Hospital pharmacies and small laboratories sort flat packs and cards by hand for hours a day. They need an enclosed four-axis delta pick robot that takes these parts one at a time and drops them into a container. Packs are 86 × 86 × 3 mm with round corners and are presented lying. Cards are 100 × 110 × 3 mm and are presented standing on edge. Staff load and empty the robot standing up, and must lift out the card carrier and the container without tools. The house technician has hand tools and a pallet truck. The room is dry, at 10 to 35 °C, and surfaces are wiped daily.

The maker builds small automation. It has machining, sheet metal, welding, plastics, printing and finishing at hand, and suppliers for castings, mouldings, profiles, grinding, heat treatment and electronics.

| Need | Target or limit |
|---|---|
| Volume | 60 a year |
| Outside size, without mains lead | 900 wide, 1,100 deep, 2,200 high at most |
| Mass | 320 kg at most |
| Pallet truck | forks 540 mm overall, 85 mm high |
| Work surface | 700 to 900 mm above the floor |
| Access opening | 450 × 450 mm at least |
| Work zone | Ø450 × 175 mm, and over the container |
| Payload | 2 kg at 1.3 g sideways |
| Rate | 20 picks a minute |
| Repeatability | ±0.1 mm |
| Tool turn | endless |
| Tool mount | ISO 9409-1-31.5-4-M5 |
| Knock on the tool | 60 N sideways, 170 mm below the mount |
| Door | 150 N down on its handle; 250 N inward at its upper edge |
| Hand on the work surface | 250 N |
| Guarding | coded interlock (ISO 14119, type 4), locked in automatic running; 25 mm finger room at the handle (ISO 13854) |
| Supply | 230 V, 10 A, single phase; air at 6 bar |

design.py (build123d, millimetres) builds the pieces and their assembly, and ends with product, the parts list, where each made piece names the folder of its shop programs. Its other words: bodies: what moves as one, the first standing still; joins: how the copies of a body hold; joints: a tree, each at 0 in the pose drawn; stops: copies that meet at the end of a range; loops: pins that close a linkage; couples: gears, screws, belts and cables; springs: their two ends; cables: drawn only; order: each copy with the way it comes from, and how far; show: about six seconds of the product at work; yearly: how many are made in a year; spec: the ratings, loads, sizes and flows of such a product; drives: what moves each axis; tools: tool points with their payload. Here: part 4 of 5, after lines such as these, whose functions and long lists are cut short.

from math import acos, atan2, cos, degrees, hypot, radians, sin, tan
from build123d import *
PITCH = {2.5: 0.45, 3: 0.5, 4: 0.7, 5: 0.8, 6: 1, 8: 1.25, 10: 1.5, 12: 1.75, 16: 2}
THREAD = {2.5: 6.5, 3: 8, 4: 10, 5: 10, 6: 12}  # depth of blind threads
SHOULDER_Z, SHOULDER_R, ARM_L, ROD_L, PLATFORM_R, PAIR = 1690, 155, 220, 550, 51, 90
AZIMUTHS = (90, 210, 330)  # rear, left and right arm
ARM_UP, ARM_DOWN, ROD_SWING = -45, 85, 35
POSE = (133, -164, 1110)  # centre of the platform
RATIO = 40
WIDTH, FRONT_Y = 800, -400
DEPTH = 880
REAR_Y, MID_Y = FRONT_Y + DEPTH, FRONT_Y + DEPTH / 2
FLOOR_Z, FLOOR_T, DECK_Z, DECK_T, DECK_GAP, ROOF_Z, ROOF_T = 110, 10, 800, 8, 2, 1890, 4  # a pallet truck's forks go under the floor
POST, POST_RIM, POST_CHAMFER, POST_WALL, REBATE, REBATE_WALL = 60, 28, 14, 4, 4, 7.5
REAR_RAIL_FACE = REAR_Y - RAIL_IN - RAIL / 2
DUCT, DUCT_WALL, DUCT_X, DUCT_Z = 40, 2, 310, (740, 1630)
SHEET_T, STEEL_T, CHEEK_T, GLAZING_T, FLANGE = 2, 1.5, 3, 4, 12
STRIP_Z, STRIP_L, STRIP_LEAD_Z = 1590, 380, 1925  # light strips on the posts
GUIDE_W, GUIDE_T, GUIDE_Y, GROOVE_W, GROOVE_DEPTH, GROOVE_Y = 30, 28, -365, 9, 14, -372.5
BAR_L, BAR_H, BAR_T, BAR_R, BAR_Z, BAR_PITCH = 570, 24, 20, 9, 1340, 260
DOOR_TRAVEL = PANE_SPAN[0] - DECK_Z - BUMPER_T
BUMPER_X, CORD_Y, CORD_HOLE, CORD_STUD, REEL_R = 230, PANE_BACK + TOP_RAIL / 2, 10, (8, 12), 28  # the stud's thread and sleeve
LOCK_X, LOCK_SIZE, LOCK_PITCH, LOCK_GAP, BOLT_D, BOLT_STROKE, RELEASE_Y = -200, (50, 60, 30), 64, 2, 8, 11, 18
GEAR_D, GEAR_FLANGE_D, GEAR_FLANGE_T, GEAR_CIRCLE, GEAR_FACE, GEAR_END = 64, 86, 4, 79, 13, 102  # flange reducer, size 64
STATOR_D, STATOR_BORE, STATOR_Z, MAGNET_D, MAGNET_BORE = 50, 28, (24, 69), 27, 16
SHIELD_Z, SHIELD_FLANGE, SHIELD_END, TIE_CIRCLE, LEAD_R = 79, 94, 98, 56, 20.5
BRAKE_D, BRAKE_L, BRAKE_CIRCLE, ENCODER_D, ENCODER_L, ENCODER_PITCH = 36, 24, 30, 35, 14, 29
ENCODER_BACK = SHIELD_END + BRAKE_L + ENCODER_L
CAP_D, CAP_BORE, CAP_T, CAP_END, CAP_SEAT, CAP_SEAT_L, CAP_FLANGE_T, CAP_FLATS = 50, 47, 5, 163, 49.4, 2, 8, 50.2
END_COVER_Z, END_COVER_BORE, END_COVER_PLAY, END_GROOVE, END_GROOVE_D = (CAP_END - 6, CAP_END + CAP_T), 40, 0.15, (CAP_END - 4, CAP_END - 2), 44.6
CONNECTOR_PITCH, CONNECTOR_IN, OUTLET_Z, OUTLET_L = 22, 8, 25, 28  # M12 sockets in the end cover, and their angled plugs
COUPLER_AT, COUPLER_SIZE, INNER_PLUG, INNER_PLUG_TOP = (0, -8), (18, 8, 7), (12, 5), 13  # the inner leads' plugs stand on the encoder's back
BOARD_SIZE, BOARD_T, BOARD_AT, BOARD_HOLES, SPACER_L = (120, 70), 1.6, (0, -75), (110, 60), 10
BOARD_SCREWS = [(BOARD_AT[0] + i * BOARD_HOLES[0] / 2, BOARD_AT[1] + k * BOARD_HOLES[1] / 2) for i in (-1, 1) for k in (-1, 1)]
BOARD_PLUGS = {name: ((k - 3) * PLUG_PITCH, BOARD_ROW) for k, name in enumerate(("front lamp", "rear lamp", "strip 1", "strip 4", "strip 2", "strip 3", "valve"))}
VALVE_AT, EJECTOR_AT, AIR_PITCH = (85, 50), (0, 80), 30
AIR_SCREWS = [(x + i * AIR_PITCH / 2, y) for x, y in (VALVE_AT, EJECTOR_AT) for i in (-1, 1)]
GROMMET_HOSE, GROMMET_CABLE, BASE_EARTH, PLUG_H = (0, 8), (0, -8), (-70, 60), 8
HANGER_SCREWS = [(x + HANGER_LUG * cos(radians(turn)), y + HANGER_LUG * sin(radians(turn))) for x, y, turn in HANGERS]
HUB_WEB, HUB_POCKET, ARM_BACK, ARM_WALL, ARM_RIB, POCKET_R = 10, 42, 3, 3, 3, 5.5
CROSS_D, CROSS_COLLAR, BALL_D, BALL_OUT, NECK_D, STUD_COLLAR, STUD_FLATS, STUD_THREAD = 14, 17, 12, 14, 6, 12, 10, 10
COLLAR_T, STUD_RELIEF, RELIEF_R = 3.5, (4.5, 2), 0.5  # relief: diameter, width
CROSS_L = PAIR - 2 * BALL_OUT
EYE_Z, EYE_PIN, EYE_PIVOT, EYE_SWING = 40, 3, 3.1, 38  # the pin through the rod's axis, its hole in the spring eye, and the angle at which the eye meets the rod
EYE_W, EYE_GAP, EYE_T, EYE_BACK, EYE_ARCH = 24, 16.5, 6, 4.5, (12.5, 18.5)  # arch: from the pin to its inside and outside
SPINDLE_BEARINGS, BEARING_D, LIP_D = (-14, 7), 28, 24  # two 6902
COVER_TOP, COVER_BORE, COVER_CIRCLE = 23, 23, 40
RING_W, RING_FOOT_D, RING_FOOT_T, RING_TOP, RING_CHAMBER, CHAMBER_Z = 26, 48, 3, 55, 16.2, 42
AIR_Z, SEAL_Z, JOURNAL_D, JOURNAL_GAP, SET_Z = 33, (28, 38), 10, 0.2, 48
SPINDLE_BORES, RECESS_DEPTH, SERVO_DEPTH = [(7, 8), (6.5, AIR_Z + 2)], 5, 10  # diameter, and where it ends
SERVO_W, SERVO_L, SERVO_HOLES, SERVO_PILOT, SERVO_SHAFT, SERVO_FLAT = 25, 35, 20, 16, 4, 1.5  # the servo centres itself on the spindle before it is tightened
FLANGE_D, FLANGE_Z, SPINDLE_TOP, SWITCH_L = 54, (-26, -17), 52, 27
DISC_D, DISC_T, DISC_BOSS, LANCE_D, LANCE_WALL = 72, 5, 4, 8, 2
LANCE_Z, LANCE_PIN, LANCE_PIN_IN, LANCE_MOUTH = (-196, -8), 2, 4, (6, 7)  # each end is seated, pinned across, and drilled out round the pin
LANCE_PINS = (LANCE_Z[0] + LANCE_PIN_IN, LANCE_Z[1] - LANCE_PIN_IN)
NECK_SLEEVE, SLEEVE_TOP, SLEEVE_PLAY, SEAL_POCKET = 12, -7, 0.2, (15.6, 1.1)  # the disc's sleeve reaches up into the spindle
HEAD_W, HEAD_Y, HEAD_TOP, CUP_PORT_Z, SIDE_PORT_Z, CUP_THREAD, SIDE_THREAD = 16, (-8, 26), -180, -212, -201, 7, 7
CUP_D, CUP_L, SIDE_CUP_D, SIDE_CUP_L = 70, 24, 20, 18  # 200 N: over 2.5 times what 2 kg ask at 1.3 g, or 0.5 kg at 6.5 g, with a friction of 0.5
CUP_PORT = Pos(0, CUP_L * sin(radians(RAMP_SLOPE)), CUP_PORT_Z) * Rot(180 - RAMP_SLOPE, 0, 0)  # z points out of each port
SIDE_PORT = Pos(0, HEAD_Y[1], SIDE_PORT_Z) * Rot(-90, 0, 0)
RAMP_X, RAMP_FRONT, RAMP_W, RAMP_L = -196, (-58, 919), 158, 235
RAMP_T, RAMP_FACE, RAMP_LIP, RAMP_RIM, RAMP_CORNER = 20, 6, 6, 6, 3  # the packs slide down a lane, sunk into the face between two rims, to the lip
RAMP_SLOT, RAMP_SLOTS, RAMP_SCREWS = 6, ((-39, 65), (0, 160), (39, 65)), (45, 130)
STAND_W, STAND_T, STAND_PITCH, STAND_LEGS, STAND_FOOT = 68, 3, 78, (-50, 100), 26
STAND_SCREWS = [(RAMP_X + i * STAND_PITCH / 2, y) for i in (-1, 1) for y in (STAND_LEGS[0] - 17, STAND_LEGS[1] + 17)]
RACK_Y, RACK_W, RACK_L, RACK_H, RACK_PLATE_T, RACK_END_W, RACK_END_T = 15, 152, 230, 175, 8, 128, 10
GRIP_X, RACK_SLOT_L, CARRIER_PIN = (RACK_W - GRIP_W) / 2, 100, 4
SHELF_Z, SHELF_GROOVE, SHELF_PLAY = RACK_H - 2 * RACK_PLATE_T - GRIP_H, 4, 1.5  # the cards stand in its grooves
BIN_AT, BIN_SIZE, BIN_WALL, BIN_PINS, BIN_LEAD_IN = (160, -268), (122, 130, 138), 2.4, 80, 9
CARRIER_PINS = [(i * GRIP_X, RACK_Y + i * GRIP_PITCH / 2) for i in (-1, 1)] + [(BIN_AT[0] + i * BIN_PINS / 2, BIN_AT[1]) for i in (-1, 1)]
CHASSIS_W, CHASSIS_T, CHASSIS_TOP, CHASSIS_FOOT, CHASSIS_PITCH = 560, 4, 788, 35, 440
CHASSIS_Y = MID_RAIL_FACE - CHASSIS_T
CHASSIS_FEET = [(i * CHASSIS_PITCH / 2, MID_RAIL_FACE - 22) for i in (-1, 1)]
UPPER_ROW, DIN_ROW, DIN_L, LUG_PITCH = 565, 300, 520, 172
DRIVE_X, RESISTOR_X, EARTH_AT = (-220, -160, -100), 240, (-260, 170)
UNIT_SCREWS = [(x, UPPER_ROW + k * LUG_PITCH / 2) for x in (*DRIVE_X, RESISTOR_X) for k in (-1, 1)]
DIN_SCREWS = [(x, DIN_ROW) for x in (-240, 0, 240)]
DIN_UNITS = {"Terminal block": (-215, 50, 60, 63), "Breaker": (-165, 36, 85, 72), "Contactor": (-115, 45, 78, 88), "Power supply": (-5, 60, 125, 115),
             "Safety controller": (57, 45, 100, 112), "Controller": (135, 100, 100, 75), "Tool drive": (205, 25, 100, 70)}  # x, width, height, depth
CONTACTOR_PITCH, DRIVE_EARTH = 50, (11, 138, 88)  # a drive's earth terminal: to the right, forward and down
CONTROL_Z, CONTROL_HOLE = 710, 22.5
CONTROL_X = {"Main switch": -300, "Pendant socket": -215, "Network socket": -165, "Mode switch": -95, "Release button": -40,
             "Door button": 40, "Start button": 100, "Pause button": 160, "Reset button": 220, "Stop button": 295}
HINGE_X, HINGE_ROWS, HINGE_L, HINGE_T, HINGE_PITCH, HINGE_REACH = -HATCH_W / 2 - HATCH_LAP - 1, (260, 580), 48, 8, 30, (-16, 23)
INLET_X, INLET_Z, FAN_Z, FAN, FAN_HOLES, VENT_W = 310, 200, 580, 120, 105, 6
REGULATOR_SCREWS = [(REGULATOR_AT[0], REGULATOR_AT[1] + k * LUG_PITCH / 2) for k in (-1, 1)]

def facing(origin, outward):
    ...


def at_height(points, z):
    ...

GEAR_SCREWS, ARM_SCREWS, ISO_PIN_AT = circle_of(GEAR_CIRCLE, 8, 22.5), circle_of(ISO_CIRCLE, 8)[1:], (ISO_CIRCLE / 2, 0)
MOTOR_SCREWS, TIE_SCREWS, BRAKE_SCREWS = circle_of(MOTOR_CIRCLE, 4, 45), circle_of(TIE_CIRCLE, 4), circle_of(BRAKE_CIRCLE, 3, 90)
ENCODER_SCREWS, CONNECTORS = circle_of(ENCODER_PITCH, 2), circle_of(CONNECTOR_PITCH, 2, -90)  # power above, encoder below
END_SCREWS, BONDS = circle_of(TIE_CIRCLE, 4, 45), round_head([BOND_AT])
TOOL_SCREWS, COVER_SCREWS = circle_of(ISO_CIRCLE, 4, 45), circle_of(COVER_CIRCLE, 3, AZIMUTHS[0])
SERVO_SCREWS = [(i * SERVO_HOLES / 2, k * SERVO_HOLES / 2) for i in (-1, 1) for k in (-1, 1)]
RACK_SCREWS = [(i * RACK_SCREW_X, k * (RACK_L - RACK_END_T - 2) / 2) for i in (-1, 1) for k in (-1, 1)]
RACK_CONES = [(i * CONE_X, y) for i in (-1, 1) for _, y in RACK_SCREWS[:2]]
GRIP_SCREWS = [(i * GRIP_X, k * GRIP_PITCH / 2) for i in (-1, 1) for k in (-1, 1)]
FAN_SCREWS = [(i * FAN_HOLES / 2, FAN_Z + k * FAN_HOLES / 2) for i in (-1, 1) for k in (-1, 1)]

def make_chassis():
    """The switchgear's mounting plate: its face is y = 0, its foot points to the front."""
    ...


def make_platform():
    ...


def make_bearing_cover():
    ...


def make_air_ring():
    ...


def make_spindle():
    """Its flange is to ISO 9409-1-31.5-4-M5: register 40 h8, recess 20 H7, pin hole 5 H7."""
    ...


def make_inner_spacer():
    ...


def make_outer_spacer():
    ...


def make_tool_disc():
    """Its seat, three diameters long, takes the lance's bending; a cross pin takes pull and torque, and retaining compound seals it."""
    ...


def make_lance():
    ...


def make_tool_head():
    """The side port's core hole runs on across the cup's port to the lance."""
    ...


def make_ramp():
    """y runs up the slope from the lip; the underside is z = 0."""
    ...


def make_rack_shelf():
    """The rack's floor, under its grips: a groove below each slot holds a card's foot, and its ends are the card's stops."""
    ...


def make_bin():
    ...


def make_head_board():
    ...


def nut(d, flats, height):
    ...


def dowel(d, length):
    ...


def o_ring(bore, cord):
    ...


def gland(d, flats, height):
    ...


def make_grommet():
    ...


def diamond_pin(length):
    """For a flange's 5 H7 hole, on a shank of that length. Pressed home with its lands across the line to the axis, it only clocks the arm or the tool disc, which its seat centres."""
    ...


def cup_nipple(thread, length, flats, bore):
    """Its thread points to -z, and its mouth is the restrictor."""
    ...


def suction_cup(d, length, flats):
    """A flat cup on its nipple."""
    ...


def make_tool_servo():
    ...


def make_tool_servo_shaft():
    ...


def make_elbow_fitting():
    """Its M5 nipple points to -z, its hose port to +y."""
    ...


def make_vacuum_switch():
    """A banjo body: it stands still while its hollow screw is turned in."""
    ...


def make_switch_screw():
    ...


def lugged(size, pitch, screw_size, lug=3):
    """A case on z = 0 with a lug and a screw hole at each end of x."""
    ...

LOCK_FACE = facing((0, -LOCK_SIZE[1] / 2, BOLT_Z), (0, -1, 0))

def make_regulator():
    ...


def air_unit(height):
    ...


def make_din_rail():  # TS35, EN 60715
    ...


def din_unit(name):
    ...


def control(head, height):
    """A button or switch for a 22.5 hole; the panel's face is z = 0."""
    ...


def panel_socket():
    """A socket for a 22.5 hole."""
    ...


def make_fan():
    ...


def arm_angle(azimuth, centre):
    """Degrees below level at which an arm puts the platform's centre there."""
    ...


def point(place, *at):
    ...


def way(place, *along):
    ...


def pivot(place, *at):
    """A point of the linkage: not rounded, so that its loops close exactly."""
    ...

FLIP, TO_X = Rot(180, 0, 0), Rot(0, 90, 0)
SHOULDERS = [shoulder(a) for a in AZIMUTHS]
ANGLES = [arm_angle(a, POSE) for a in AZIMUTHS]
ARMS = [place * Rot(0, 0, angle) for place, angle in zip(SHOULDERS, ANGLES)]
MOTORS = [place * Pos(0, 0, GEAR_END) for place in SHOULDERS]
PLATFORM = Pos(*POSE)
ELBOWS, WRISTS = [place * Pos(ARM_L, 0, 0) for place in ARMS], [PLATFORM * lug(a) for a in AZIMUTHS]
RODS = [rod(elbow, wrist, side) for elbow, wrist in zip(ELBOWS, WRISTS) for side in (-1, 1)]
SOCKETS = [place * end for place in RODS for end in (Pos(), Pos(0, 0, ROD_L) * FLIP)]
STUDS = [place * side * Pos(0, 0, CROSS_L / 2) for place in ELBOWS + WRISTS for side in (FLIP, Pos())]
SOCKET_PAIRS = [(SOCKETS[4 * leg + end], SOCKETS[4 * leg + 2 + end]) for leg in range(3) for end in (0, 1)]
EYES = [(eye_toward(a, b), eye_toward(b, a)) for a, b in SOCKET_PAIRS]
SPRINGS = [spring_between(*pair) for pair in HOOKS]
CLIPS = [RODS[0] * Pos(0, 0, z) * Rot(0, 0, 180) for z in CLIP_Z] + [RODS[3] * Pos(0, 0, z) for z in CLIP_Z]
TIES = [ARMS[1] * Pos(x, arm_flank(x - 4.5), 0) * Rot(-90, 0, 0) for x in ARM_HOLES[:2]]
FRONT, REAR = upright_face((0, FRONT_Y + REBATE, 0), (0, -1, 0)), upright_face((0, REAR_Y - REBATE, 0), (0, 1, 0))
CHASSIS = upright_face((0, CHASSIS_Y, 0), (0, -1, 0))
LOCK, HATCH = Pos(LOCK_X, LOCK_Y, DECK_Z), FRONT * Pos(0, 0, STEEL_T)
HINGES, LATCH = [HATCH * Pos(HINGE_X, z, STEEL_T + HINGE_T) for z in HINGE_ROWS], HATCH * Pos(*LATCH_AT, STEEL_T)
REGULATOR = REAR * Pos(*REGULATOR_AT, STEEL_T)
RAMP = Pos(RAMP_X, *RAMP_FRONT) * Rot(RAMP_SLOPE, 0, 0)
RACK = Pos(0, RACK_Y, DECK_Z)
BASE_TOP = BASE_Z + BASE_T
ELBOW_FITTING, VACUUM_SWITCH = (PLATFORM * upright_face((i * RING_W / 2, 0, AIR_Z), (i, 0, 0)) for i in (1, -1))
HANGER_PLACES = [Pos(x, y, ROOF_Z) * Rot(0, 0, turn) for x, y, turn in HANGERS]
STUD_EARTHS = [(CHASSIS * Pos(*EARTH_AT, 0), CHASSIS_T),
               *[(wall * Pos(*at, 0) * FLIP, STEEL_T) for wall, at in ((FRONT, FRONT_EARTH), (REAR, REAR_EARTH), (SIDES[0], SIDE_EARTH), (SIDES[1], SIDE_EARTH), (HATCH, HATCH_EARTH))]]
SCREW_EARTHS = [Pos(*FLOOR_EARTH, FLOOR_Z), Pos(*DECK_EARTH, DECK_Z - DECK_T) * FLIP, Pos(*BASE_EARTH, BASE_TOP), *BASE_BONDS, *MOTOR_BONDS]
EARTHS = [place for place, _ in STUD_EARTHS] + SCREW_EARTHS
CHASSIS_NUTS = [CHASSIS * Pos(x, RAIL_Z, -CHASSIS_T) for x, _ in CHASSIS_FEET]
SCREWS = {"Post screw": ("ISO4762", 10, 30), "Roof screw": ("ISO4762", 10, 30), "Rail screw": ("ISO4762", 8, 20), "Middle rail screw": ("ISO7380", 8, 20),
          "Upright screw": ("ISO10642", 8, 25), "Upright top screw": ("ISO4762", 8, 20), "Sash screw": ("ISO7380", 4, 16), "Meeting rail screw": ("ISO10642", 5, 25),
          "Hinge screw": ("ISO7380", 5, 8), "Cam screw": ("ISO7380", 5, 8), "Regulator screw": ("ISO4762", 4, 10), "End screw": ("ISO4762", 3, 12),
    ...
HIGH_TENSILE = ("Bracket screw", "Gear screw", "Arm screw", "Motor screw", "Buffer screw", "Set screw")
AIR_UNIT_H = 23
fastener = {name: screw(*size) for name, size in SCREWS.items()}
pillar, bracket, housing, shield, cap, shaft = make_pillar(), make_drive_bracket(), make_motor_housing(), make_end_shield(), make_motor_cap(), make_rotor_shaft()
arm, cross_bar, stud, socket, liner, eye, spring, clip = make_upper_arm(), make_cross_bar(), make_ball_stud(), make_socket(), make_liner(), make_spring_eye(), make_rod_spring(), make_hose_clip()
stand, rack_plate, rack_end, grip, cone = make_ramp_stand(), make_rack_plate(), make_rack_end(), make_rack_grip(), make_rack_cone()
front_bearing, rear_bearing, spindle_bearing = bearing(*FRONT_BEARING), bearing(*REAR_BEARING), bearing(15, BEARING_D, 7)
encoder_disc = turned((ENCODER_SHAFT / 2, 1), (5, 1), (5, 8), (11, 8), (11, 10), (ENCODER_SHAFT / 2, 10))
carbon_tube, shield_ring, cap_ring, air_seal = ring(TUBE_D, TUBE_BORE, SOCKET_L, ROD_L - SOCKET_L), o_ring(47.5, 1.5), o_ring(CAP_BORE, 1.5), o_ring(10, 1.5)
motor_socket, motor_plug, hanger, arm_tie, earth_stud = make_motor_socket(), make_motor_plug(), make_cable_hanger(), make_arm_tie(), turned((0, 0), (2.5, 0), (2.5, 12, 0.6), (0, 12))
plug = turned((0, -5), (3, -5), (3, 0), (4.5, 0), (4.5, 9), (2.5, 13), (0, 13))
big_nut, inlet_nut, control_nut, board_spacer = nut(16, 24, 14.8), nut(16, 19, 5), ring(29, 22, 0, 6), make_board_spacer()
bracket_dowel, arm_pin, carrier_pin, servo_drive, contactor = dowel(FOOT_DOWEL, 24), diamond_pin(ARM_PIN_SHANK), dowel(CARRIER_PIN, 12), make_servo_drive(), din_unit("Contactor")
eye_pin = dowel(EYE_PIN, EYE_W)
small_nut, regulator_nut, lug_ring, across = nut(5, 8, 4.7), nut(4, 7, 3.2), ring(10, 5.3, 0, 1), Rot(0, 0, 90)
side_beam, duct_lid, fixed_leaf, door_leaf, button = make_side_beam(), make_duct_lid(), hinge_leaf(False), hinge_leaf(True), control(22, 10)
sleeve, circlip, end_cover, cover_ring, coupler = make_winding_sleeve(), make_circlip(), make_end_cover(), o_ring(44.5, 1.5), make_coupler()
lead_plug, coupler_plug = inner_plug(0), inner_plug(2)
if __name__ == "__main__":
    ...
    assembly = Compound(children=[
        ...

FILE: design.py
        *[place * Pos(0, 0, SHIELD_END + BRAKE_L) * encoder_disc for place in MOTORS],  # Encoder disc
        *[place * Pos(x, y, ENCODER_BACK) * fastener["Encoder screw"] for place in MOTORS for x, y in ENCODER_SCREWS],  # Encoder screw
        *[place * Pos(0, 0, SHIELD_FLANGE + CAP_SEAT_L / 2) * cap_ring for place in MOTORS],  # Cap O-ring
        *[place * cap for place in MOTORS],  # Motor cap
        *[place * Pos(x, y, SHIELD_FLANGE + CAP_T) * fastener["Tie screw"] for place in MOTORS for x, y in TIE_SCREWS],  # Tie screw
        *[place * Pos(*COUPLER_AT, ENCODER_BACK) * coupler for place in MOTORS],  # Coupler
        *[place * Pos(*COUPLER_AT, ENCODER_BACK) * coupler_plug for place in MOTORS],  # Coupler plug
        *[place * Pos(*CONNECTORS[1], ENCODER_BACK) * lead_plug for place in MOTORS],  # Encoder lead plug
        *[place * end_cover for place in MOTORS],  # End cover
        *[place * Pos(0, 0, sum(END_GROOVE) / 2) * cover_ring for place in MOTORS],  # Cover O-ring
        *[place * Pos(x, y, END_COVER_Z[1]) * fastener["End screw"] for place in MOTORS for x, y in END_SCREWS],  # End screw
        *[place * Pos(*CONNECTORS[0], END_COVER_Z[1]) * motor_socket for place in MOTORS],  # Power socket
        *[place * Pos(*CONNECTORS[1], END_COVER_Z[1]) * motor_socket for place in MOTORS],  # Encoder socket
        *[place * Pos(*CONNECTORS[0], END_COVER_Z[1]) * motor_plug for place in MOTORS],  # Power plug
        *[place * Pos(*CONNECTORS[1], END_COVER_Z[1]) * motor_plug for place in MOTORS],  # Encoder plug
        Pos(0, 0, BASE_TOP) * make_grommet(),  # Grommet-1
        *[place * hanger for place in HANGER_PLACES],  # Cable hanger
        *[Pos(x, y, BASE_TOP) * board_spacer for x, y in BOARD_SCREWS],  # Board spacer
        Pos(*BOARD_AT, BASE_TOP + SPACER_L) * make_head_board(),  # Head board-1
        *[Pos(x, y, BASE_TOP + SPACER_L + BOARD_T) * fastener["Board screw"] for x, y in BOARD_SCREWS],  # Board screw
        Pos(*VALVE_AT, BASE_TOP) * air_unit(AIR_UNIT_H),  # Valve-1
        Pos(*EJECTOR_AT, BASE_TOP) * air_unit(AIR_UNIT_H),  # Ejector-1
        *[Pos(x, y, BASE_TOP + AIR_UNIT_H) * fastener["Air unit screw"] for x, y in AIR_SCREWS],  # Air unit screw

        *[place * arm for place in ARMS],  # Upper arm
        *[place * Pos(x, y, GEAR_FACE - HUB_WEB) * FLIP * fastener["Arm screw"] for place in ARMS for x, y in ARM_SCREWS],  # Arm screw
        *[place * Pos(*ISO_PIN_AT, GEAR_FACE) * arm_pin for place in ARMS],  # Arm pin
        *[place * cross_bar for place in ELBOWS + WRISTS],  # Cross bar
        *[place * stud for place in STUDS],  # Ball stud
        *[place * carbon_tube for place in RODS],  # Forearm tube
        *[place * socket for place in SOCKETS],  # Socket
        *[place * TO_X * liner for place in SOCKETS],  # Liner
        *[place * facing((0, -EYE_W / 2, EYE_Z), (0, 1, 0)) * eye_pin for place in SOCKETS],  # Eye pin
        *[place * eye for pair in EYES for place in pair],  # Spring eye
        *[place * spring for place in SPRINGS],  # Rod spring
        *[place * clip for place in CLIPS],  # Hose clip
        *[place * arm_tie for place in TIES],  # Arm tie

        PLATFORM * make_platform(),  # Platform-1
        *[PLATFORM * Pos(0, 0, z) * spindle_bearing[0] for z in SPINDLE_BEARINGS],  # Spindle bearing inner
        *[PLATFORM * Pos(0, 0, z) * spindle_bearing[1] for z in SPINDLE_BEARINGS],  # Spindle bearing outer
        PLATFORM * Pos(0, 0, SPINDLE_BEARINGS[0] + 7) * make_inner_spacer(),  # Inner spacer-1
        PLATFORM * Pos(0, 0, SPINDLE_BEARINGS[0] + 7) * make_outer_spacer(),  # Outer spacer-1
        PLATFORM * make_spindle(),  # Spindle-1
        PLATFORM * Pos(0, 0, SPINDLE_BEARINGS[1] + 7) * nut(12, 18, 6),  # Spindle nut-1
        PLATFORM * make_bearing_cover(),  # Bearing cover-1
        PLATFORM * make_air_ring(),  # Air ring-1
        *[PLATFORM * Pos(0, 0, z) * air_seal for z in SEAL_Z],  # Air seal
        *[PLATFORM * Pos(x, y, COVER_TOP + RING_FOOT_T) * fastener["Cover screw"] for x, y in COVER_SCREWS],  # Cover screw
        PLATFORM * Pos(0, 0, RING_TOP) * make_tool_servo(),  # Tool servo-1
        PLATFORM * Pos(0, 0, RING_TOP) * make_tool_servo_shaft(),  # Tool servo shaft-1
        *[PLATFORM * Pos(x, y, RING_TOP + SERVO_L) * fastener["Servo screw"] for x, y in SERVO_SCREWS],  # Servo screw
        PLATFORM * facing((0, SERVO_FLAT + SCREWS["Set screw"][2], SET_Z), (0, 1, 0)) * fastener["Set screw"],  # Set screw-1
        ELBOW_FITTING * make_elbow_fitting(),  # Elbow fitting-1
        VACUUM_SWITCH * make_vacuum_switch(),  # Vacuum switch-1
        VACUUM_SWITCH * Pos(0, 0, SWITCH_L) * make_switch_screw(),  # Switch screw-1
        VACUUM_SWITCH * facing((0, 10, 21), (0, 1, 0)) * plug,  # Switch plug-1
        PLATFORM * make_tool_disc(),  # Tool disc-1
        PLATFORM * Pos(0, 0, FLANGE_Z[0] + RECESS_DEPTH + 0.5) * o_ring(NECK_SLEEVE, 1.5),  # Tool seal-1
        PLATFORM * Pos(*ISO_PIN_AT, FLANGE_Z[0]) * diamond_pin(DISC_T),  # Tool pin-1
        *[PLATFORM * Pos(x, y, FLANGE_Z[0] - DISC_T) * FLIP * fastener["Tool screw"] for x, y in TOOL_SCREWS],  # Tool screw
        PLATFORM * make_lance(),  # Lance-1
        PLATFORM * Pos(-NECK_SLEEVE / 2, 0, LANCE_PINS[1]) * TO_X * dowel(LANCE_PIN, NECK_SLEEVE),  # Lance pin-1
        PLATFORM * make_tool_head(),  # Tool head-1
        PLATFORM * Pos(-HEAD_W / 2, 0, LANCE_PINS[0]) * TO_X * dowel(LANCE_PIN, HEAD_W),  # Head pin-1
        PLATFORM * CUP_PORT * cup_nipple(8, CUP_THREAD - 1, 14, 4),  # Cup nipple-1
        PLATFORM * CUP_PORT * suction_cup(CUP_D, CUP_L, 14),  # Suction cup-1
        PLATFORM * SIDE_PORT * cup_nipple(5, SIDE_THREAD - 2, 8, 2),  # Side nipple-1
        PLATFORM * SIDE_PORT * suction_cup(SIDE_CUP_D, SIDE_CUP_L, 8),  # Side cup-1

        *[Pos(RAMP_X + i * STAND_PITCH / 2, 0, DECK_Z) * stand for i in (-1, 1)],  # Ramp stand
        *[Pos(x, y, DECK_Z + STAND_T) * fastener["Fixing screw"] for x, y in STAND_SCREWS],  # Fixing screw
        RAMP * make_ramp(),  # Ramp-1
        *[RAMP * Pos(i * STAND_PITCH / 2, y, RAMP_FACE) * fastener["Ramp screw"] for y in RAMP_SCREWS for i in (-1, 1)],  # Ramp screw
        *[RACK * place * rack_plate for place in (Pos(0, 0, RACK_PLATE_T) * FLIP, Pos(0, 0, RACK_H - RACK_PLATE_T))],  # Rack plate
        *[RACK * Pos(0, y, RACK_PLATE_T) * Rot(90, 0, 0) * rack_end for _, y in RACK_SCREWS[:2]],  # Rack end
        *[RACK * Pos(i * GRIP_X, 0, RACK_H - RACK_PLATE_T) * grip for i in (-1, 1)],  # Rack grip
        *[RACK * Pos(x, y, 0) * FLIP * fastener["Rack screw"] for x, y in RACK_SCREWS],  # Rack screw
        *[RACK * Pos(x, y, RACK_H) * fastener["Rack screw"] for x, y in RACK_SCREWS + GRIP_SCREWS],  # Rack screw
        *[RACK * Pos(x, y, RACK_H) * cone for x, y in RACK_CONES],  # Rack cone
        RACK * Pos(0, 0, SHELF_Z) * make_rack_shelf(),  # Rack shelf-1
        *[RACK * Pos(x, y, SHELF_Z) * FLIP * fastener["Rack screw"] for x, y in GRIP_SCREWS],  # Rack screw
        Pos(*BIN_AT, DECK_Z) * make_bin(),  # Bin-1
        *[Pos(x, y, DECK_Z - 7) * carrier_pin for x, y in CARRIER_PINS],  # Carrier pin

        Pos(0, CHASSIS_Y, FLOOR_Z) * make_chassis(),  # Chassis-1
        *[place * Pos(0, 0, CHASSIS_T) * fastener["Chassis screw"] for place in CHASSIS_NUTS],  # Chassis screw
        *[Pos(x, y, FLOOR_Z + CHASSIS_T) * fastener["Chassis foot screw"] for x, y in CHASSIS_FEET],  # Chassis foot screw
        *[CHASSIS * Pos(x, UPPER_ROW, 0) * across * servo_drive for x in DRIVE_X],  # Servo drive
        CHASSIS * Pos(RESISTOR_X, UPPER_ROW, 0) * across * lugged((150, 40, 20), LUG_PITCH, 4),  # Braking resistor-1
        *[CHASSIS * Pos(x, z, 3) * fastener["Unit screw"] for x, z in UNIT_SCREWS],  # Unit screw
        CHASSIS * Pos(0, DIN_ROW, 0) * make_din_rail(),  # Top-hat rail-1
        *[CHASSIS * Pos(x, z, 1) * fastener["Unit screw"] for x, z in DIN_SCREWS],  # Unit screw
        CHASSIS * Pos(DIN_UNITS["Terminal block"][0], DIN_ROW, 0) * din_unit("Terminal block"),  # Terminal block-1
        CHASSIS * Pos(DIN_UNITS["Breaker"][0], DIN_ROW, 0) * din_unit("Breaker"),  # Breaker-1
        *[CHASSIS * Pos(DIN_UNITS["Contactor"][0] + k * CONTACTOR_PITCH, DIN_ROW, 0) * contactor for k in (0, 1)],  # Contactor
        CHASSIS * Pos(DIN_UNITS["Power supply"][0], DIN_ROW, 0) * din_unit("Power supply"),  # Power supply-1
        CHASSIS * Pos(DIN_UNITS["Safety controller"][0], DIN_ROW, 0) * din_unit("Safety controller"),  # Safety controller-1
        CHASSIS * Pos(DIN_UNITS["Controller"][0], DIN_ROW, 0) * din_unit("Controller"),  # Controller-1
        CHASSIS * Pos(DIN_UNITS["Tool drive"][0], DIN_ROW, 0) * din_unit("Tool drive"),  # Tool drive-1
        *[place * Pos(0, 0, -sheet) * earth_stud for place, sheet in STUD_EARTHS],  # Earth stud
        *[place * lug_ring for place in EARTHS],  # Earth lug
        *[place * Pos(0, 0, 1) * small_nut for place, _ in STUD_EARTHS],  # Earth nut
        *[place * Pos(0, 0, 1) * fastener["Earth screw"] for place in SCREW_EARTHS],  # Earth screw
        *[Pos(x, y, ROOF_Z - 3) * FLIP * fastener["Fixing screw"] for x, y in HANGER_SCREWS],  # Fixing screw
        FRONT * Pos(CONTROL_X["Main switch"], CONTROL_Z, STEEL_T) * control(48, 24),  # Main switch-1
        FRONT * Pos(CONTROL_X["Pendant socket"], CONTROL_Z, STEEL_T) * panel_socket(),  # Pendant socket-1
        FRONT * Pos(CONTROL_X["Network socket"], CONTROL_Z, STEEL_T) * panel_socket(),  # Network socket-1
        FRONT * Pos(CONTROL_X["Mode switch"], CONTROL_Z, STEEL_T) * control(26, 18),  # Mode switch-1
        FRONT * Pos(CONTROL_X["Release button"], CONTROL_Z, STEEL_T) * button,  # Release button-1
        FRONT * Pos(CONTROL_X["Door button"], CONTROL_Z, STEEL_T) * button,  # Door button-1
        FRONT * Pos(CONTROL_X["Start button"], CONTROL_Z, STEEL_T) * button,  # Start button-1
        FRONT * Pos(CONTROL_X["Pause button"], CONTROL_Z, STEEL_T) * button,  # Pause button-1
        FRONT * Pos(CONTROL_X["Reset button"], CONTROL_Z, STEEL_T) * button,  # Reset button-1
        FRONT * Pos(CONTROL_X["Stop button"], CONTROL_Z, STEEL_T) * control(40, 30),  # Stop button-1
        *[FRONT * Pos(x, CONTROL_Z, 0) * FLIP * control_nut for x in CONTROL_X.values()],  # Control nut
        REAR * Pos(INLET_X, INLET_Z, STEEL_T) * gland(16, 19, 25),  # Mains gland-1
        REAR * Pos(-INLET_X, INLET_Z, STEEL_T) * gland(16, 19, 18),  # Air inlet-1
        *[REAR * Pos(i * INLET_X, INLET_Z, 0) * FLIP * inlet_nut for i in (1, -1)],  # Inlet nut
        REGULATOR * across * make_regulator(),  # Filter regulator-1
        *[REAR * Pos(x, z, STEEL_T + 3) * fastener["Regulator screw"] for x, z in REGULATOR_SCREWS],  # Regulator screw
        *[REAR * Pos(x, z, 0) * FLIP * regulator_nut for x, z in REGULATOR_SCREWS],  # Regulator nut
        REAR * Pos(0, FAN_Z, 0) * make_fan(),  # Fan-1
        *[REAR * Pos(x, z, STEEL_T) * fastener["Fan screw"] for x, z in FAN_SCREWS],  # Fan screw
    ])


# ================================================================ product
def copies(name, first, last=None):
    return [f"{name}-{k}" for k in range(first, (last or first) + 1)]


def of_leg(name, leg, each=1):
    return copies(name, leg * each + 1, (leg + 1) * each)


def made(material, finish, *names, **more):
    return {name: {"folder": name.lower().replace(" ", "_"), "material": material, "finish": finish, **more} for name in names}


def bought(what, finish, material, grams, **more):
    return {"bought": what, "finish": finish, "material": material, "grams": grams, **more}


def threads(d, points, start, end, male=False, pitch=None):
    return [{"male": male, "d": d, "pitch": pitch or PITCH[d], "from": [x, y, start], "to": [x, y, end]} for x, y in points]


def put(names, along, travel=60):
    return {"put": [names] if isinstance(names, str) else names, "from": list(along), "travel": travel}


def group(name, first, *steps):
    return {"group": name, "steps": [{"put": [first] if isinstance(first, str) else first}, *steps]}


def back(along):
    return [-c for c in along]


def cable(d, finish, *corners):
    """A fixed cable through its corners, each rounded at four diameters."""
    corners = [Vector(c) for c in corners]
    runs = [(b - a).normalized() for a, b in zip(corners, corners[1:])]
    through = [(corners[0], runs[0])]
    for before, corner, after, a, b in zip(corners, corners[1:], corners[2:], runs, runs[1:]):
        reach = min(4 * d * tan(radians(a.get_angle(b) / 2)), 0.9 * (corner - through[-1][0]).length, 0.9 * (after - corner).length)
        through += [(corner - a * reach, a), (corner + b * reach, b)]
    return {"d": d, "finish": finish, "through": [["frame", [round(c, 2) for c in p], [round(c, 4) for c in t]] for p, t in [*through, (corners[-1], runs[-1])]]}


def on(body, place, at, along):
    return [body, point(place, *at), way(place, *along)]


def flexible(d, finish, *through):
    return {"d": d, "finish": finish, "through": list(through)}


def terminal(name, edge, dx=0, out=40):
    """A terminal on the top (1) or bottom (-1) of a unit on the top-hat rail."""
    x, _, height, _ = DIN_UNITS[name]
    return Vector(x + dx, CHASSIS_Y - out, DIN_ROW + edge * height / 2)


def jumper(a, b, level, d=4, finish="grey rubber"):
    return cable(d, finish, a, (a.X, a.Y, level), (b.X, b.Y, level), b)


def drive_socket(leg, dz):
    return Vector(DRIVE_X[leg] + 8, CHASSIS_Y - 160, UPPER_ROW + dz)


def up_duct(side, lane, start, level, top):
    """From a point in the stand, round the chassis at that level, and up one of a duct's lanes."""
    x, y = side * DUCT_X + 11 * (lane % 3 - 1), REAR_RAIL_FACE - DUCT / 2 + 10 * (lane // 3 - 1)
    return [start, (start.X, start.Y, level), (x, start.Y, level), (x, y, level), (x, y, top)]


def through_hanger(k, outward=False):
    """Two points, before and behind a cable hanger."""
    return [tuple(point(HANGER_PLACES[k], 0, y, 0)[:2]) for y in ((-30, 30) if outward else (30, -30))]


def motor_cable(leg, connector, finish, socket, side, top, over):
    """From a drive, up a duct, through the hangers and down to one of the motor's plugs."""
    plug, out = (point(MOTORS[leg], -OUTLET_L - more, CONNECTORS[connector][1], END_COVER_Z[1] + OUTLET_Z) for more in (0, 30 + 15 * connector))
    front = socket + (0, -30 - 8 * leg, 0)
    return cable(6, finish, socket, *up_duct(side, leg, front, UPPER_ROW + 105 + 9 * leg, top), *at_height([*through_hanger(side > 0), *over, out[:2]], top), out, plug)


def board_plug(x, y):
    return Vector(BOARD_AT[0] + x, BOARD_AT[1] + y, BASE_TOP + SPACER_L + BOARD_T + PLUG_H)


def from_board(plug, top, over, *corners):
    start = board_plug(*BOARD_PLUGS[plug])
    return cable(4, "grey rubber", start, *at_height([(start.X, start.Y), *over, corners[0][:2]], top), *corners)


def strip_lead(k, top, over):
    """From the head board, up through a window of the roof, and under the lid to the back of its light strip."""
    i, j = ((-1, -1), (1, -1), (1, 1), (-1, 1))[k]
    rise, edge = (i * 265, MID_Y + j * 335), MID_Y + j * (DEPTH / 2 - 6)
    return from_board(f"strip {k + 1}", top, over, *at_height([rise, (rise[0], edge), (i * (WIDTH / 2 - POST_CHAMFER + 6), edge)], STRIP_LEAD_Z))


def earth_terminal(k):
    return terminal("Terminal block", -1, 7 * (k % 4) - 1, 10 + 11 * (k // 4))


def earth_start(k, level, x):
    """From its own earth terminal down to that level, and across to x."""
    start = earth_terminal(k)
    return [start, (start.X, start.Y, level), (x, start.Y, level)]


def earth_wire(k, level, x, *corners):
    return cable(3, EARTH_WIRE, *earth_start(k, level, x), *corners, *[point(EARTHS[k], 0, y, z) for y, z in ((55, 30), (30, 2), (4.5, 2))])


def control_lead(name, start, level, finish="grey rubber", dx=0):
    """From a unit's top up the chassis, and over the switchgear to the back of a control."""
    end = CONTROLS[name] + (dx, 0, 0)
    return cable(4, finish, start, (start.X, start.Y, level), (end.X, start.Y, level), end + (0, 50, 0), end)


def service_loop(place, side, plug, socket, finish):
    """From an inner plug to its socket in the end cover, long enough for the cover to be held aside."""
    loop = [((18, 2, INNER_PLUG_TOP - 1), (0, 1, 0.1)), ((10, 12, INNER_PLUG_TOP + 2), (-1, 0, 0.1)), ((2, 1, INNER_PLUG_TOP + 3), (-0.2, -1, 0))]
    return flexible(2.5, finish, on("frame", place, (side * INNER_PLUG[0] / 2, plug[1], ENCODER_BACK + INNER_PLUG_TOP - 2), (side, 0, 0)),
                    *[on("frame", place, (side * x, side * y, ENCODER_BACK + z), (side * a, side * b, c)) for (x, y, z), (a, b, c) in loop],
                    on("frame", place, (*socket, END_COVER_Z[1] - CONNECTOR_IN + 3), UP))


def drive_bus(source, depth, level, edge=-1):
    """From a unit to the bottom (-1) or top (1) of the nearest shoulder drive, and on from drive to drive."""
    ends = [Vector(x + dx, CHASSIS_Y - depth, UPPER_ROW + edge * 80) for x in reversed(DRIVE_X) for dx in (4, -12)]
    return [jumper(source, ends[0], level), jumper(ends[1], ends[2], UPPER_ROW + edge * 105), jumper(ends[3], ends[4], UPPER_ROW + edge * 105)]


def move(centre, turn, seconds):
    return {"move": {**{f"shoulder {k + 1}": round(arm_angle(a, centre) - ANGLES[k], 2) for k, a in enumerate(AZIMUTHS)}, "tool": turn}, "seconds": seconds}


UP, DOWN, LEFT, RIGHT, FORE, AFT = (0, 0, 1), (0, 0, -1), (-1, 0, 0), (1, 0, 0), (0, -1, 0), (0, 1, 0)
AXES = [list(place.z_axis.direction) for place in SHOULDERS]
ROD_NAMES = [f"rod {leg}{side}" for leg in (1, 2, 3) for side in "ab"]
BALL_RANGE = {"tilt": [-ROD_SWING, ROD_SWING], "lean": [-ROD_SWING, ROD_SWING], "turn": [-90, 90]}  # the springs seat the open sockets, and their eyes keep a rod from leaning about its own axis
ALUMINIUM, BRONZE, BLUE, WHITE = "aluminium", "#6a5f48 paint", "#0f4a86 paint", "white plastic"
EARTH_WIRE = "green and yellow rubber"
REDUCER = "planetary gearbox with output flange, size 64, two stages 40:1, 40 Nm, 3 arcmin"
MOTOR = "frameless servo motor 50 x 45, 230 V 400 W, 1.27 Nm at 3000 rpm"
BRAKE, ENCODER = "spring-applied electromagnetic brake, solenoid 24 V 5 W, 0.5 Nm", "absolute encoder kit 35 mm with clamp hub, 23 bit, multi-turn without battery, safe position to SIL 2, 5 V"
BUFFER = "polyurethane stop bush 40 x 20 on a steel sleeve, for M10"
CUP, SIDE_CUP = "flat suction cup 70 mm with M8 nipple, gasket and 1 mm restrictor, 200 N at -0.65 bar", "flat suction cup 20 mm with M5 nipple, gasket and 1 mm restrictor, 16 N at -0.65 bar"
GUARD_LOCK = "guard lock with bistable solenoid bolt 8 mm, 24 V 6 W, 1000 N, with RFID reader, two channels each for door and bolt, with manual release"
HINGE, CAM_LOCK = "screw-on hinge 48 x 55 for M5, 180 degrees", "quarter-turn lock with key for a 22.5 hole, grip 18"
SOCKET_THREADS = threads(12, [(0, 0)], 0, -CONNECTOR_IN, male=True, pitch=1.5) + threads(12, [(0, 0)], 4, 14, male=True, pitch=1)
SERVO = "gear servo 25 mm, 24 V 30 W, planetary 16:1, absolute encoder"
CENTRE = [(0, 0)]
CONTROL_THREAD = threads(22, CENTRE, 0, -14, male=True, pitch=1.5)

pieces = {
    **made("aluminium 6063-T6", BRONZE, "Corner post"),
    **made("aluminium 6063-T6", ALUMINIUM, "Cross rail", "Side rail", "Upright", "Cable duct", "Door bar", "Door rail", "Top rail"),
    **made("PVC", "#c4c6c8 plastic", "Duct lid"),
    **made("mild steel S235", BRONZE, "Floor plate"),
    **made("mild steel S235", BLUE, "Roof plate", "Side beam", "Rear beam", "Front beam", "Middle beam"),
    **made("aluminium 6061-T6", ALUMINIUM, "Deck", "Meeting rail", "Tool head"),
    **made("phenolic laminate", "#7a4a22 plastic", "Winding sleeve"),
    **made("alloy steel 42CrMo4", "nickel", "Lance"),
    **made("aluminium 5052-H32", BLUE, "Hood front", "Hood side", "Lid"),
    **made("aluminium 5052-H32", BRONZE, "Cheek"),
    **made("aluminium 5052-H32", "#b4b2aa paint", "Rear wall"),
    **made("steel DC01", "white paint", "Ramp stand"),
    **made("steel DC01", BRONZE, "Stand front", "Stand door", "Stand rear", "Stand side"),
    **made("galvanised steel DX51D", "zinc steel", "Chassis"),
    **made("PC", "clear", "Front window", "Side window", "Door pane"),
    **made("PVC", WHITE, "Door guide"),
    **made("acetal (POM)", WHITE, "Liner", "Ramp", "Rack plate", "Rack end", "Rack shelf", "Rack cone"),
    **made("acetal (POM)", WHITE, "Hose clip", flexible=True),
    **made("acetal (POM)", "#4a4e60 plastic", "Rack grip"),
    **made("PETG", WHITE, "Bin"),
    **made("aluminium 6061-T6", ALUMINIUM, "Bar post", "Base plate", "Pillar", "Drive bracket", "End shield", "Upper arm", "Platform", "Bearing cover", "Inner spacer", "Outer spacer", "Tool disc"),
    **made("aluminium 6061-T6", "black anodised aluminium", "Motor housing", "Motor cap", "End cover"),
    **made("aluminium 6061-T6", "#a81c1c anodised aluminium", "Air ring"),
    **made("aluminium 6061-T6", ALUMINIUM, "Socket"),
    **made("aluminium 7075-T6", ALUMINIUM, "Cross bar", threads=[t for k in (-1, 1) for t in threads(6, CENTRE, k * CROSS_L / 2, k * (CROSS_L / 2 - THREAD[6]))]),
    **made("aluminium 7075-T6", "#55565a anodised aluminium", "Spindle"),
    **made("alloy steel 42CrMo4", "steel", "Rotor shaft"),
    **made("stainless steel 420", "stainless steel", "Ball stud", threads=threads(6, CENTRE, -STUD_RELIEF[1], -STUD_THREAD, male=True)),
    **made("acetal (POM)", WHITE, "Spring eye"),
    **made("stainless steel 304", "stainless steel", "Rod spring"),  # hard-drawn spring wire
    **made("FR4", "green", "Head board"),
    **made("aluminium 6063-T6", ALUMINIUM, "Side header", "Header bracket"),
    **{name: {"bought": f"{standard} M{d}x{length}", "finish": "blackened steel" if name in HIGH_TENSILE else "stainless steel"} for name, (standard, d, length) in SCREWS.items()},
    **{name: {"bought": what} for name, what in {
        "Foot nut": "ISO4032 M16", "Regulator nut": "ISO4032 M4", "Earth nut": "ISO4032 M5", "Earth stud": "STUD M5x12", "Spindle nut": "ISO4035 M12x1", "Bumper": "FOOT 10x3",
        "Bracket dowel": "ISO2338 6x24", "Carrier pin": "ISO2338 4x12", "Lance pin": "ISO2338 2x12", "Head pin": "ISO2338 2x16", "Eye pin": "ISO2338 3x24",
        "Front bearing inner": "BEARING 6002", "Front bearing outer": "BEARING 6002", "Rear bearing inner": "BEARING 6000", "Rear bearing outer": "BEARING 6000",
        "Spindle bearing inner": "BEARING 6902", "Spindle bearing outer": "BEARING 6902", "Shield O-ring": "ORING 47.5x1.5", "Air seal": "ORING 10x1.5",
        "Cap O-ring": "ORING 47x1.5", "Cover O-ring": "ORING 44.5x1.5", "Tool seal": "ORING 12x1.5", "Mains gland": "GLAND M16"}.items()},
    "Foot": bought("levelling foot M16 x 95, pad 64", "stainless steel", "stainless steel 304", 470, threads=threads(16, CENTRE, 30, FLOOR_Z + 15, male=True)),
    "Slot nut": bought("roll-in T-slot nut with spring ball, slot 8, M5", "zinc steel", "steel", 11, threads=threads(5, CENTRE, -1.5, -9)),
    "Board spacer": bought("hexagon spacer M3 x 10, male and female", "brass", "brass", 2, threads=threads(3, CENTRE, 0, -6, male=True) + threads(3, CENTRE, SPACER_L, SPACER_L - 7)),
    "Light strip": bought("LED status strip 24 V 4 W, 380 long, self-adhesive", "#ece4ff plastic", "PC", 38),
    "Front lamp": bought("LED bar lamp 24 V 10 W, 670 long", WHITE, "PC", 330),
    "Rear lamp": bought("LED bar lamp 24 V 7 W, 450 long", WHITE, "PC", 230),
    "Balancer": bought("constant-force sash balancer 18 N with cord", "black plastic", "steel", 150),
    "Sash catch": bought("pot magnet 20 x 6, countersunk for M4, 90 N on steel, 45 N across 0.5", "nickel", "steel", 13),
    "Cord stud": bought("swaged stud M5 for a 1.5 mm wire rope", "stainless steel", "stainless steel 304", 3, threads=threads(5, CENTRE, 0, -CORD_STUD[0], male=True)),
    "Pile strip": bought("pile strip 7 x 5, self-adhesive", "grey felt", "felt", 8),
    "Door lock": bought(GUARD_LOCK, "yellow paint", "zinc", 380),
    "Lock bolt": bought(GUARD_LOCK, "stainless steel", "stainless steel 420", 19),
    "Lock actuator": bought("coded actuator for the guard lock, with passive RFID tag and a hole for its bolt", "yellow paint", "zinc", 95),
    "Fixed leaf": bought(HINGE, "black paint", "zinc", 60, threads=threads(5, [(HINGE_REACH[0], k * HINGE_PITCH / 2) for k in (-1, 1)], -HINGE_T - STEEL_T, -STEEL_T - 0.8)),
    "Door leaf": bought(HINGE, "black paint", "zinc", 65, threads=threads(5, [(HINGE_REACH[1], k * HINGE_PITCH / 2) for k in (-1, 1)], -HINGE_T, -0.8)),
    "Latch body": bought(CAM_LOCK, "chrome", "zinc", 40, threads=CONTROL_THREAD),
    "Latch insert": bought(CAM_LOCK, "chrome", "zinc", 14, threads=threads(5, CENTRE, -20.9, -10.9)),
    "Latch cam": bought("cranked cam 43 long for a quarter-turn lock", "zinc steel", "steel", 22),
    "Latch nut": bought("ring nut M22 x 1.5 for a quarter-turn lock", "zinc steel", "steel", 12, threads=threads(22, CENTRE, 0, 6, pitch=1.5)),
    "Buffer": bought(BUFFER, "#c8862a rubber", "rubber", 21),
    "Buffer sleeve": bought(BUFFER, "zinc steel", "steel", 27),
    "Power socket": bought("sealed panel socket M12, M-coded, 5 poles and earth on its shell, 630 V 8 A, with leads", "nickel", "brass", 16, threads=SOCKET_THREADS),
    "Encoder socket": bought("sealed panel socket M12, A-coded, 8 poles, with leads", "nickel", "brass", 16, threads=SOCKET_THREADS),
    "Coupler": bought("keyed wire-to-wire socket, 5 poles, 600 V 9 A, with adhesive base", WHITE, "PA6 V0", 2),
    "Coupler plug": bought("keyed wire-to-wire plug, 5 poles, 600 V 9 A", WHITE, "PA6 V0", 1),
    "Encoder lead plug": bought("keyed crimp plug for the encoder, 8 poles", WHITE, "PA6 V0", 1),
    "Power plug": bought("angled plug M12, M-coded, 5 poles and earth, 630 V 8 A", "orange plastic", "PA6", 18, threads=threads(12, CENTRE, 5, 14, pitch=1)),
    "Encoder plug": bought("angled plug M12, A-coded, 8 poles, screened", "black plastic", "PA6", 18, threads=threads(12, CENTRE, 5, 14, pitch=1)),
    "Grommet": bought("slit strain-relief grommet for a 40 mm hole, two cables of 6 mm", "black rubber", "rubber", 30),
    "Cable hanger": bought("open cable hanger 10 x 64 for one M5 screw", "black plastic", "PA6", 7),
    "Arm tie": bought("cable tie with arrowhead for a 6 mm hole", WHITE, "PA6", 0.5),
    "Reducer housing": bought(REDUCER, "dark grey paint", "steel", 880, threads=threads(4, MOTOR_SCREWS, GEAR_END, GEAR_END - 11)),
    "Reducer output": bought(REDUCER, "steel", "steel", 500, threads=threads(5, ARM_SCREWS, GEAR_FACE, GEAR_FACE + 8)),
    "Reducer input": bought(REDUCER, "steel", "steel", 120),
    "Arm pin": bought("diamond locating pin, hardened, shank 3 m6 x 8, head 4.96 g6 x 7.5, lands 1.5", "steel", "steel", 1.2),
    "Tool pin": bought("diamond locating pin, hardened, shank 3 m6 x 5, head 4.96 g6 x 7.5, lands 1.5", "steel", "steel", 1.1),
    "Stator": bought(MOTOR, "copper", "steel", 450),
    "Magnet rotor": bought(MOTOR, "blackened steel", "steel", 125),
    "Key": bought("parallel key DIN 6885 A 5 x 5 x 18", "steel", "steel", 3),
    "Shaft seal": bought("radial shaft seal 15 x 32 x 5", "black rubber", "rubber NBR", 6),
    "Circlip": bought("circlip DIN 472 32 x 1.2", "blackened steel", "spring steel", 2.5, flexible=True),
    "Wave spring": bought("wave spring washer 25.5 x 21 for a 26 mm bearing, 60 N", "steel", "spring steel", 1),
    "Brake body": bought(BRAKE, "zinc steel", "steel", 140, threads=threads(3, ENCODER_SCREWS, BRAKE_L, BRAKE_L - 8)),
    "Brake disc": bought(BRAKE, "blackened steel", "steel", 14),
    "Encoder body": bought(ENCODER, "black plastic", "PA6-GF30", 22),
    "Encoder disc": bought(ENCODER, "brass", "brass", 6),
    "Valve": bought("solenoid valve 3/2, 24 V 1 W, 8 bar, 200 l/min, push-in 6", "#30343c plastic", "aluminium", 90),
    "Ejector": bought("vacuum ejector, nozzle 1.4, -0.85 bar, 50 l/min, with silencer, push-in 6", "#3a6fb0 plastic", "PA6-GF30", 45),
    "Forearm tube": bought("carbon fibre tube 16 x 14, roll-wrapped, 450 long", "#17181d plastic", "carbon fibre", 33),
    "Tool servo": bought(SERVO, "#a4a8a6 paint", "aluminium", 85),
    "Tool servo shaft": bought(SERVO, "steel", "steel", 12),
    "Elbow fitting": bought("swivelling push-in elbow M5 for 6 mm hose", "#2a3048 plastic", "brass", 5, threads=threads(5, CENTRE, 0, -3.5, male=True)),
    "Vacuum switch": bought("vacuum switch 24 V with banjo body, adjustable 0 to -1 bar, hysteresis 0.02", "#34343a plastic", "PBT-GF30", 7),
    "Switch screw": bought("hollow screw M5 for a banjo, with sealing rings", "nickel", "brass", 5, threads=threads(5, CENTRE, -SWITCH_L, -SWITCH_L - 3.5, male=True)),
    "Switch plug": bought("snap-in sensor plug, 3 poles, keyed, with lamp", "#c8505a plastic", "PA6", 2),
    "Suction cup": bought(CUP, "white rubber", "silicone", 14),
    "Cup nipple": bought(CUP, ALUMINIUM, "aluminium", 5, threads=threads(8, CENTRE, 0, 1 - CUP_THREAD, male=True)),
    "Side cup": bought(SIDE_CUP, "white rubber", "silicone", 1.5),
    "Side nipple": bought(SIDE_CUP, ALUMINIUM, "aluminium", 1.5, threads=threads(5, CENTRE, 0, 2 - SIDE_THREAD, male=True)),
    "Servo drive": bought("servo drive 230 V 400 W, 8.5 A peak, with earth and DC link terminals, 24 V logic supply, safe brake output, safe torque off, "
                          "and safe stop and safely limited speed over a safety fieldbus", "#3c3f44 plastic", "PC-ABS V0", 950),
    "Braking resistor": bought("braking resistor 100 ohm 100 W with thermal switch", ALUMINIUM, "aluminium", 260),
    "Filter regulator": bought("filter regulator G1/4, 10 bar, with gauge, drain and lockable exhausting shut-off", "grey plastic", "aluminium", 330),
    "Top-hat rail": bought("top-hat rail TS35 x 7.5, 520 long", "zinc steel", "steel", 190),
    "Terminal block": bought("terminal block 230 V 20 A with sixteen earth terminals, clips on TS35", "grey plastic", "PA6 V0", 170),
    "Breaker": bought("circuit breaker 230 V C10, 2 poles, clips on TS35", WHITE, "PA6 V0", 230),
    "Contactor": bought("contactor 230 V 12 A, coil 24 V, with mirror contact, clips on TS35", "dark grey plastic", "PA6 V0", 360),
    "Power supply": bought("power supply 230 V to 24 V 10 A, short-circuit proof, with earth terminal, clips on TS35", ALUMINIUM, "aluminium", 900),
    "Safety controller": bought("programmable safety controller 24 V 5 W, PL e, 20 safe inputs, 8 safe outputs, safety fieldbus, clips on TS35", "yellow plastic", "PA6 V0", 330),
    "Controller": bought("motion controller 24 V 10 W with fieldbus and I/O, clips on TS35", "light grey plastic", "PC-ABS V0", 420),
    "Tool drive": bought("servo drive 24 V 5 A with safe torque off, clips on TS35", "#3c3f44 plastic", "PC-ABS V0", 140),
    "Earth lug": bought("ring cable lug M5 for the earth wire", "tin", "copper", 0.5),
    "Main switch": bought("main switch 230 V 16 A, 2 poles, for a 22.5 hole", "black plastic", "PA6 V0", 110, threads=CONTROL_THREAD),
    "Reset button": bought("push button 24 V for a 22.5 hole", "blue plastic", "PA6", 35, threads=CONTROL_THREAD),
    "Release button": bought("push button 24 V for a 22.5 hole", "black plastic", "PA6", 35, threads=CONTROL_THREAD),
    **{f"{name} button": bought("push button 24 V for a 22.5 hole", finish, "PA6", 35, threads=CONTROL_THREAD) for name, finish in (("Door", "yellow plastic"), ("Start", "green plastic"), ("Pause", WHITE))},
    "Mode switch": bought("key switch 24 V, two channels, for a 22.5 hole", "chrome", "PA6", 70, threads=CONTROL_THREAD),
    "Pendant socket": bought("panel socket for a teach pendant, 17 poles, with bridging cap, for a 22.5 hole", "nickel", "brass", 60, threads=CONTROL_THREAD),
    "Network socket": bought("panel socket RJ45 for a 22.5 hole", "black plastic", "PA6", 25, threads=CONTROL_THREAD),
    "Stop button": bought("emergency stop button 24 V, two channels, for a 22.5 hole", "red plastic", "PA6", 60, threads=CONTROL_THREAD),
    "Inlet nut": bought("lock nut M16 x 1.5 for a gland", "nickel", "brass", 5, threads=threads(16, CENTRE, 0, 5, pitch=1.5)),
    "Deck bush": bought("cable bush for a 9 mm hole, 8 long", "black rubber", "rubber", 0.5),
    "Control nut": bought("ring nut M22 x 1.5", "black plastic", "PA6", 3, threads=threads(22, CENTRE, 0, 6, pitch=1.5)),
    "Air inlet": bought("push-in bulkhead union for 6 mm hose, body M16 x 1.5", "nickel", "brass", 35, threads=threads(16, CENTRE, 0, -8, male=True, pitch=1.5)),
    "Fan": bought("fan 24 V 3 W, 120 x 25", "black plastic", "PBT-GF30", 150, threads=threads(4, [(x, z - FAN_Z) for x, z in FAN_SCREWS], 0, -25)),
}


def buffered(k, along):
    return [put([f"Buffer-{k}", f"Buffer sleeve-{k}"], along, 30), put(f"Buffer screw-{k}", along, 40)]


bodies, joins, joints, loops, couples, drives, drive_steps, rod_steps = {"frame": []}, [], [], [], [], [], [], []
for leg, axis in enumerate(AXES):
    n, against = leg + 1, back(axis)
    bodies[f"arm {n}"] = [f"{name}-{n}" for name in ("Upper arm", "Reducer output", "Arm pin", "Cross bar")] + of_leg("Arm screw", leg, 7) + of_leg("Ball stud", leg, 2)
    bodies[f"rotor {n}"] = [f"{name}-{n}" for name in ("Rotor shaft", "Magnet rotor", "Key", "Reducer input", "Front bearing inner", "Rear bearing inner", "Brake disc", "Encoder disc")]
    joins += [[f"{a}-{n}", f"{b}-{n}", how] for a, b, how in (
        ("Stator", "Motor housing", "glue"), ("Magnet rotor", "Rotor shaft", "glue"), ("Shaft seal", "Motor housing", "press"), ("Circlip", "Motor housing", "snap"),
        ("Front bearing inner", "Rotor shaft", "press"), ("Rear bearing inner", "Rotor shaft", "press"), ("Encoder disc", "Rotor shaft", "clamp"), ("Key", "Rotor shaft", "press"),
        ("Cross bar", "Upper arm", "glue"), ("Arm pin", "Upper arm", "press"), ("Coupler", "Encoder body", "glue"),
        ("Coupler plug", "Coupler", "press"), ("Encoder lead plug", "Encoder body", "press"))]  # the plugs latch in their sockets
    joins += [[name, f"Motor housing-{n}", "glue"] for name in of_leg("Winding sleeve", leg, 2)]
    joins += [[name, f"Drive bracket-{n}", "press"] for name in of_leg("Bracket dowel", leg, 2)] + [[f"Cross bar-{n + 3}", "Platform-1", "glue"]]
    # Each shoulder has this range, but not with the other two at any angle: the controller keeps the platform in a zone 450 across and 175 high, and over the bin.
    joints += [{"name": f"shoulder {n}", "type": "hinge", "on": "frame", "moves": f"arm {n}", "at": point(SHOULDERS[leg], 0, 0, GEAR_FACE), "axis": axis,
                "range": [round(ARM_UP - ANGLES[leg], 1), round(ARM_DOWN - ANGLES[leg], 1)]},
               {"name": f"rotor {n}", "type": "hinge", "on": "frame", "moves": f"rotor {n}", "at": point(MOTORS[leg], 0, 0, STATOR_Z[0]), "axis": axis}]
    couples.append({"follows": f"rotor {n}", "drive": f"shoulder {n}", "ratio": RATIO, "between": [f"Reducer input-{n}", f"Reducer output-{n}"], "unit": True})
    drives.append({"joint": f"shoulder {n}", "by": [f"Stator-{n}", f"Magnet rotor-{n}"], "rated": 40, "peak": 50, "speed": 450, "brake": True})
    drive_steps += [
        group(f"rotor {n}", f"Rotor shaft-{n}", put(f"Magnet rotor-{n}", axis, 120), put([f"Rear bearing inner-{n}", f"Rear bearing outer-{n}"], axis),
              put([f"Front bearing inner-{n}", f"Front bearing outer-{n}"], against)),
        group(f"shield {n}", f"End shield-{n}", put(f"Shield O-ring-{n}", against, 10), put(f"Wave spring-{n}", against, 20), put(f"Cap O-ring-{n}", axis, 10)),
        group(f"cover {n}", f"End cover-{n}", put([f"Power socket-{n}", f"Encoder socket-{n}"], axis, 20), put(f"Cover O-ring-{n}", against, 10)),
        group(f"motor {n}", f"Motor housing-{n}", put(f"Winding sleeve-{2 * n - 1}", axis, 80), put(f"Stator-{n}", axis, 80), put(f"Winding sleeve-{2 * n}", axis, 30), put(f"@rotor {n}", against, 145),
              put(f"Circlip-{n}", against, 40), put(f"Shaft seal-{n}", against, 40), put(f"Key-{n}", way(MOTORS[leg], 1, 0, 0), 40), put(f"@shield {n}", axis),
              put([f"Brake body-{n}", f"Brake disc-{n}"], axis), put(of_leg("Brake screw", leg, 3), axis), put([f"Encoder body-{n}", f"Encoder disc-{n}"], axis),
              put([*of_leg("Encoder screw", leg, 2), f"Coupler-{n}"], axis), put(f"Motor cap-{n}", axis), put(of_leg("Tie screw", leg, 4), axis, 100),
              put([f"Coupler plug-{n}", f"Encoder lead plug-{n}"], axis, 35), put(f"@cover {n}", axis, 20), put(of_leg("End screw", leg, 4), axis, 20),
              put(f"Earth lug-{12 + n}", way(MOTORS[leg], 1, 0, 0), 20), put(f"Earth screw-{6 + n}", way(MOTORS[leg], 1, 0, 0), 20)),
        group(f"arm {n}", f"Upper arm-{n}", put(f"Cross bar-{n}", axis), put(f"Ball stud-{2 * n - 1}", against, 20), put(f"Ball stud-{2 * n}", axis, 20), put(f"Arm pin-{n}", axis, 20)),
        group(f"drive {n}", f"Drive bracket-{n}", put(of_leg("Bracket dowel", leg, 2), UP, 20), put([f"Reducer {part}-{n}" for part in ("housing", "output", "input")], axis),
              put(of_leg("Gear screw", leg, 8), axis, 90), put(f"@arm {n}", against), put(of_leg("Arm screw", leg, 7), against),
              *buffered(2 * n, against),
              put(f"@motor {n}", axis), put(of_leg("Motor screw", leg, 4), axis, 200), put([f"Power plug-{n}", f"Encoder plug-{n}"], axis, 20))]

for k, (name, place) in enumerate(zip(ROD_NAMES, RODS)):
    along, inward, ends = way(place, 0, 0, 1), way(place, 1, 0, 0), (2 * k + 1, 2 * k + 2)
    bodies[name] = [f"Forearm tube-{k + 1}"] + [f"{piece}-{e}" for piece in ("Socket", "Liner", "Eye pin") for e in ends]
    joins += [[f"Socket-{e}", f"Forearm tube-{k + 1}", "glue"] for e in ends] + [[f"{piece}-{e}", f"Socket-{e}", "press"] for piece in ("Liner", "Eye pin") for e in ends]
    joints.append({"name": f"elbow {name[4:]}", "type": "ball", "on": f"arm {k // 2 + 1}", "moves": name, "at": list(place.position), "axis": inward, "range": BALL_RANGE})
    loops.append({"between": [name, "platform"], "type": "ball", "at": list(pivot(place, 0, 0, ROD_L)), "axis": inward})
    rod_steps.append(group(name, f"Forearm tube-{k + 1}", put(f"Socket-{ends[0]}", back(along), 30), put(f"Socket-{ends[1]}", along, 30),
                           put(copies("Liner", *ends) + of_leg("Spring eye", k // 2, 4)[k % 2::2], inward, 20), put(copies("Eye pin", *ends), way(place, 0, 1, 0), 30)))
for k, (near, far) in enumerate(EYES):  # a spring keeps its length, and swings with its two eyes as one, parallel to the cross bars
    name, pair, axis = f"spring {k + 1}", ROD_NAMES[k // 2 * 2:], list(near.y_axis.direction)
    swung = near.x_axis.direction.get_angle(SOCKET_PAIRS[k][0].z_axis.direction) - 90
    bodies[name] = of_leg("Spring eye", k, 2)
    joints.append({"name": f"eye {k + 1}", "type": "hinge", "on": pair[0], "moves": name, "at": list(near.position), "axis": axis, "range": [round(i * EYE_SWING - swung, 1) for i in (-1, 1)]})
    loops += [{"between": [pair[1], name], "at": list(pivot(far, 0, i * (EYE_GAP + EYE_W) / 4, 0)), "axis": axis} for i in (-1, 1)]  # both legs of the far eye
wrist = loops.pop(0)
joints += [{"name": "wrist", "type": "ball", "on": ROD_NAMES[0], "moves": "platform", "at": wrist["at"], "axis": wrist["axis"], "range": BALL_RANGE},
           {"name": "tool", "type": "hinge", "on": "platform", "moves": "spindle", "at": list(POSE), "axis": UP},
           # Two balancers carry the sash, the pile holds what is left over, and the catch keeps it up
           {"name": "door", "type": "slide", "on": "frame", "moves": "door", "at": [0, GROOVE_Y, BAR_Z], "axis": UP, "range": [-DOOR_TRAVEL, 0], "holds_by": ["Pile strip-1", "Door pane-1"]},
           {"name": "bolt", "type": "slide", "on": "frame", "moves": "bolt", "at": point(LOCK * LOCK_FACE, 0, 0, 0), "axis": FORE, "range": [0, BOLT_STROKE], "after": {"door": -DOOR_TRAVEL}},
           {"name": "stand door", "type": "hinge", "on": "frame", "moves": "stand door", "at": point(HINGES[0], 0, 0, 0), "axis": DOWN, "range": [0, 180], "after": {"latch": 90}, "holds_by": "hand"},
           {"name": "latch", "type": "hinge", "on": "stand door", "moves": "latch", "at": point(LATCH, 0, 0, 0), "axis": AFT, "range": [0, 90], "holds_by": ["Latch body-1", "Latch insert-1"]}]
drives += [{"joint": "tool", "by": ["Tool servo-1", "Tool servo shaft-1"], "rated": 0.3, "peak": 0.8, "speed": 1500, "brake": False},
           {"joint": "bolt", "by": ["Door lock-1", "Lock bolt-1"], "rated": 5, "peak": 8, "speed": 100, "brake": False}]
bodies["arm 2"] += copies("Arm tie", 1, 2)
bodies["rod 1a"] += copies("Hose clip", 1, 2)
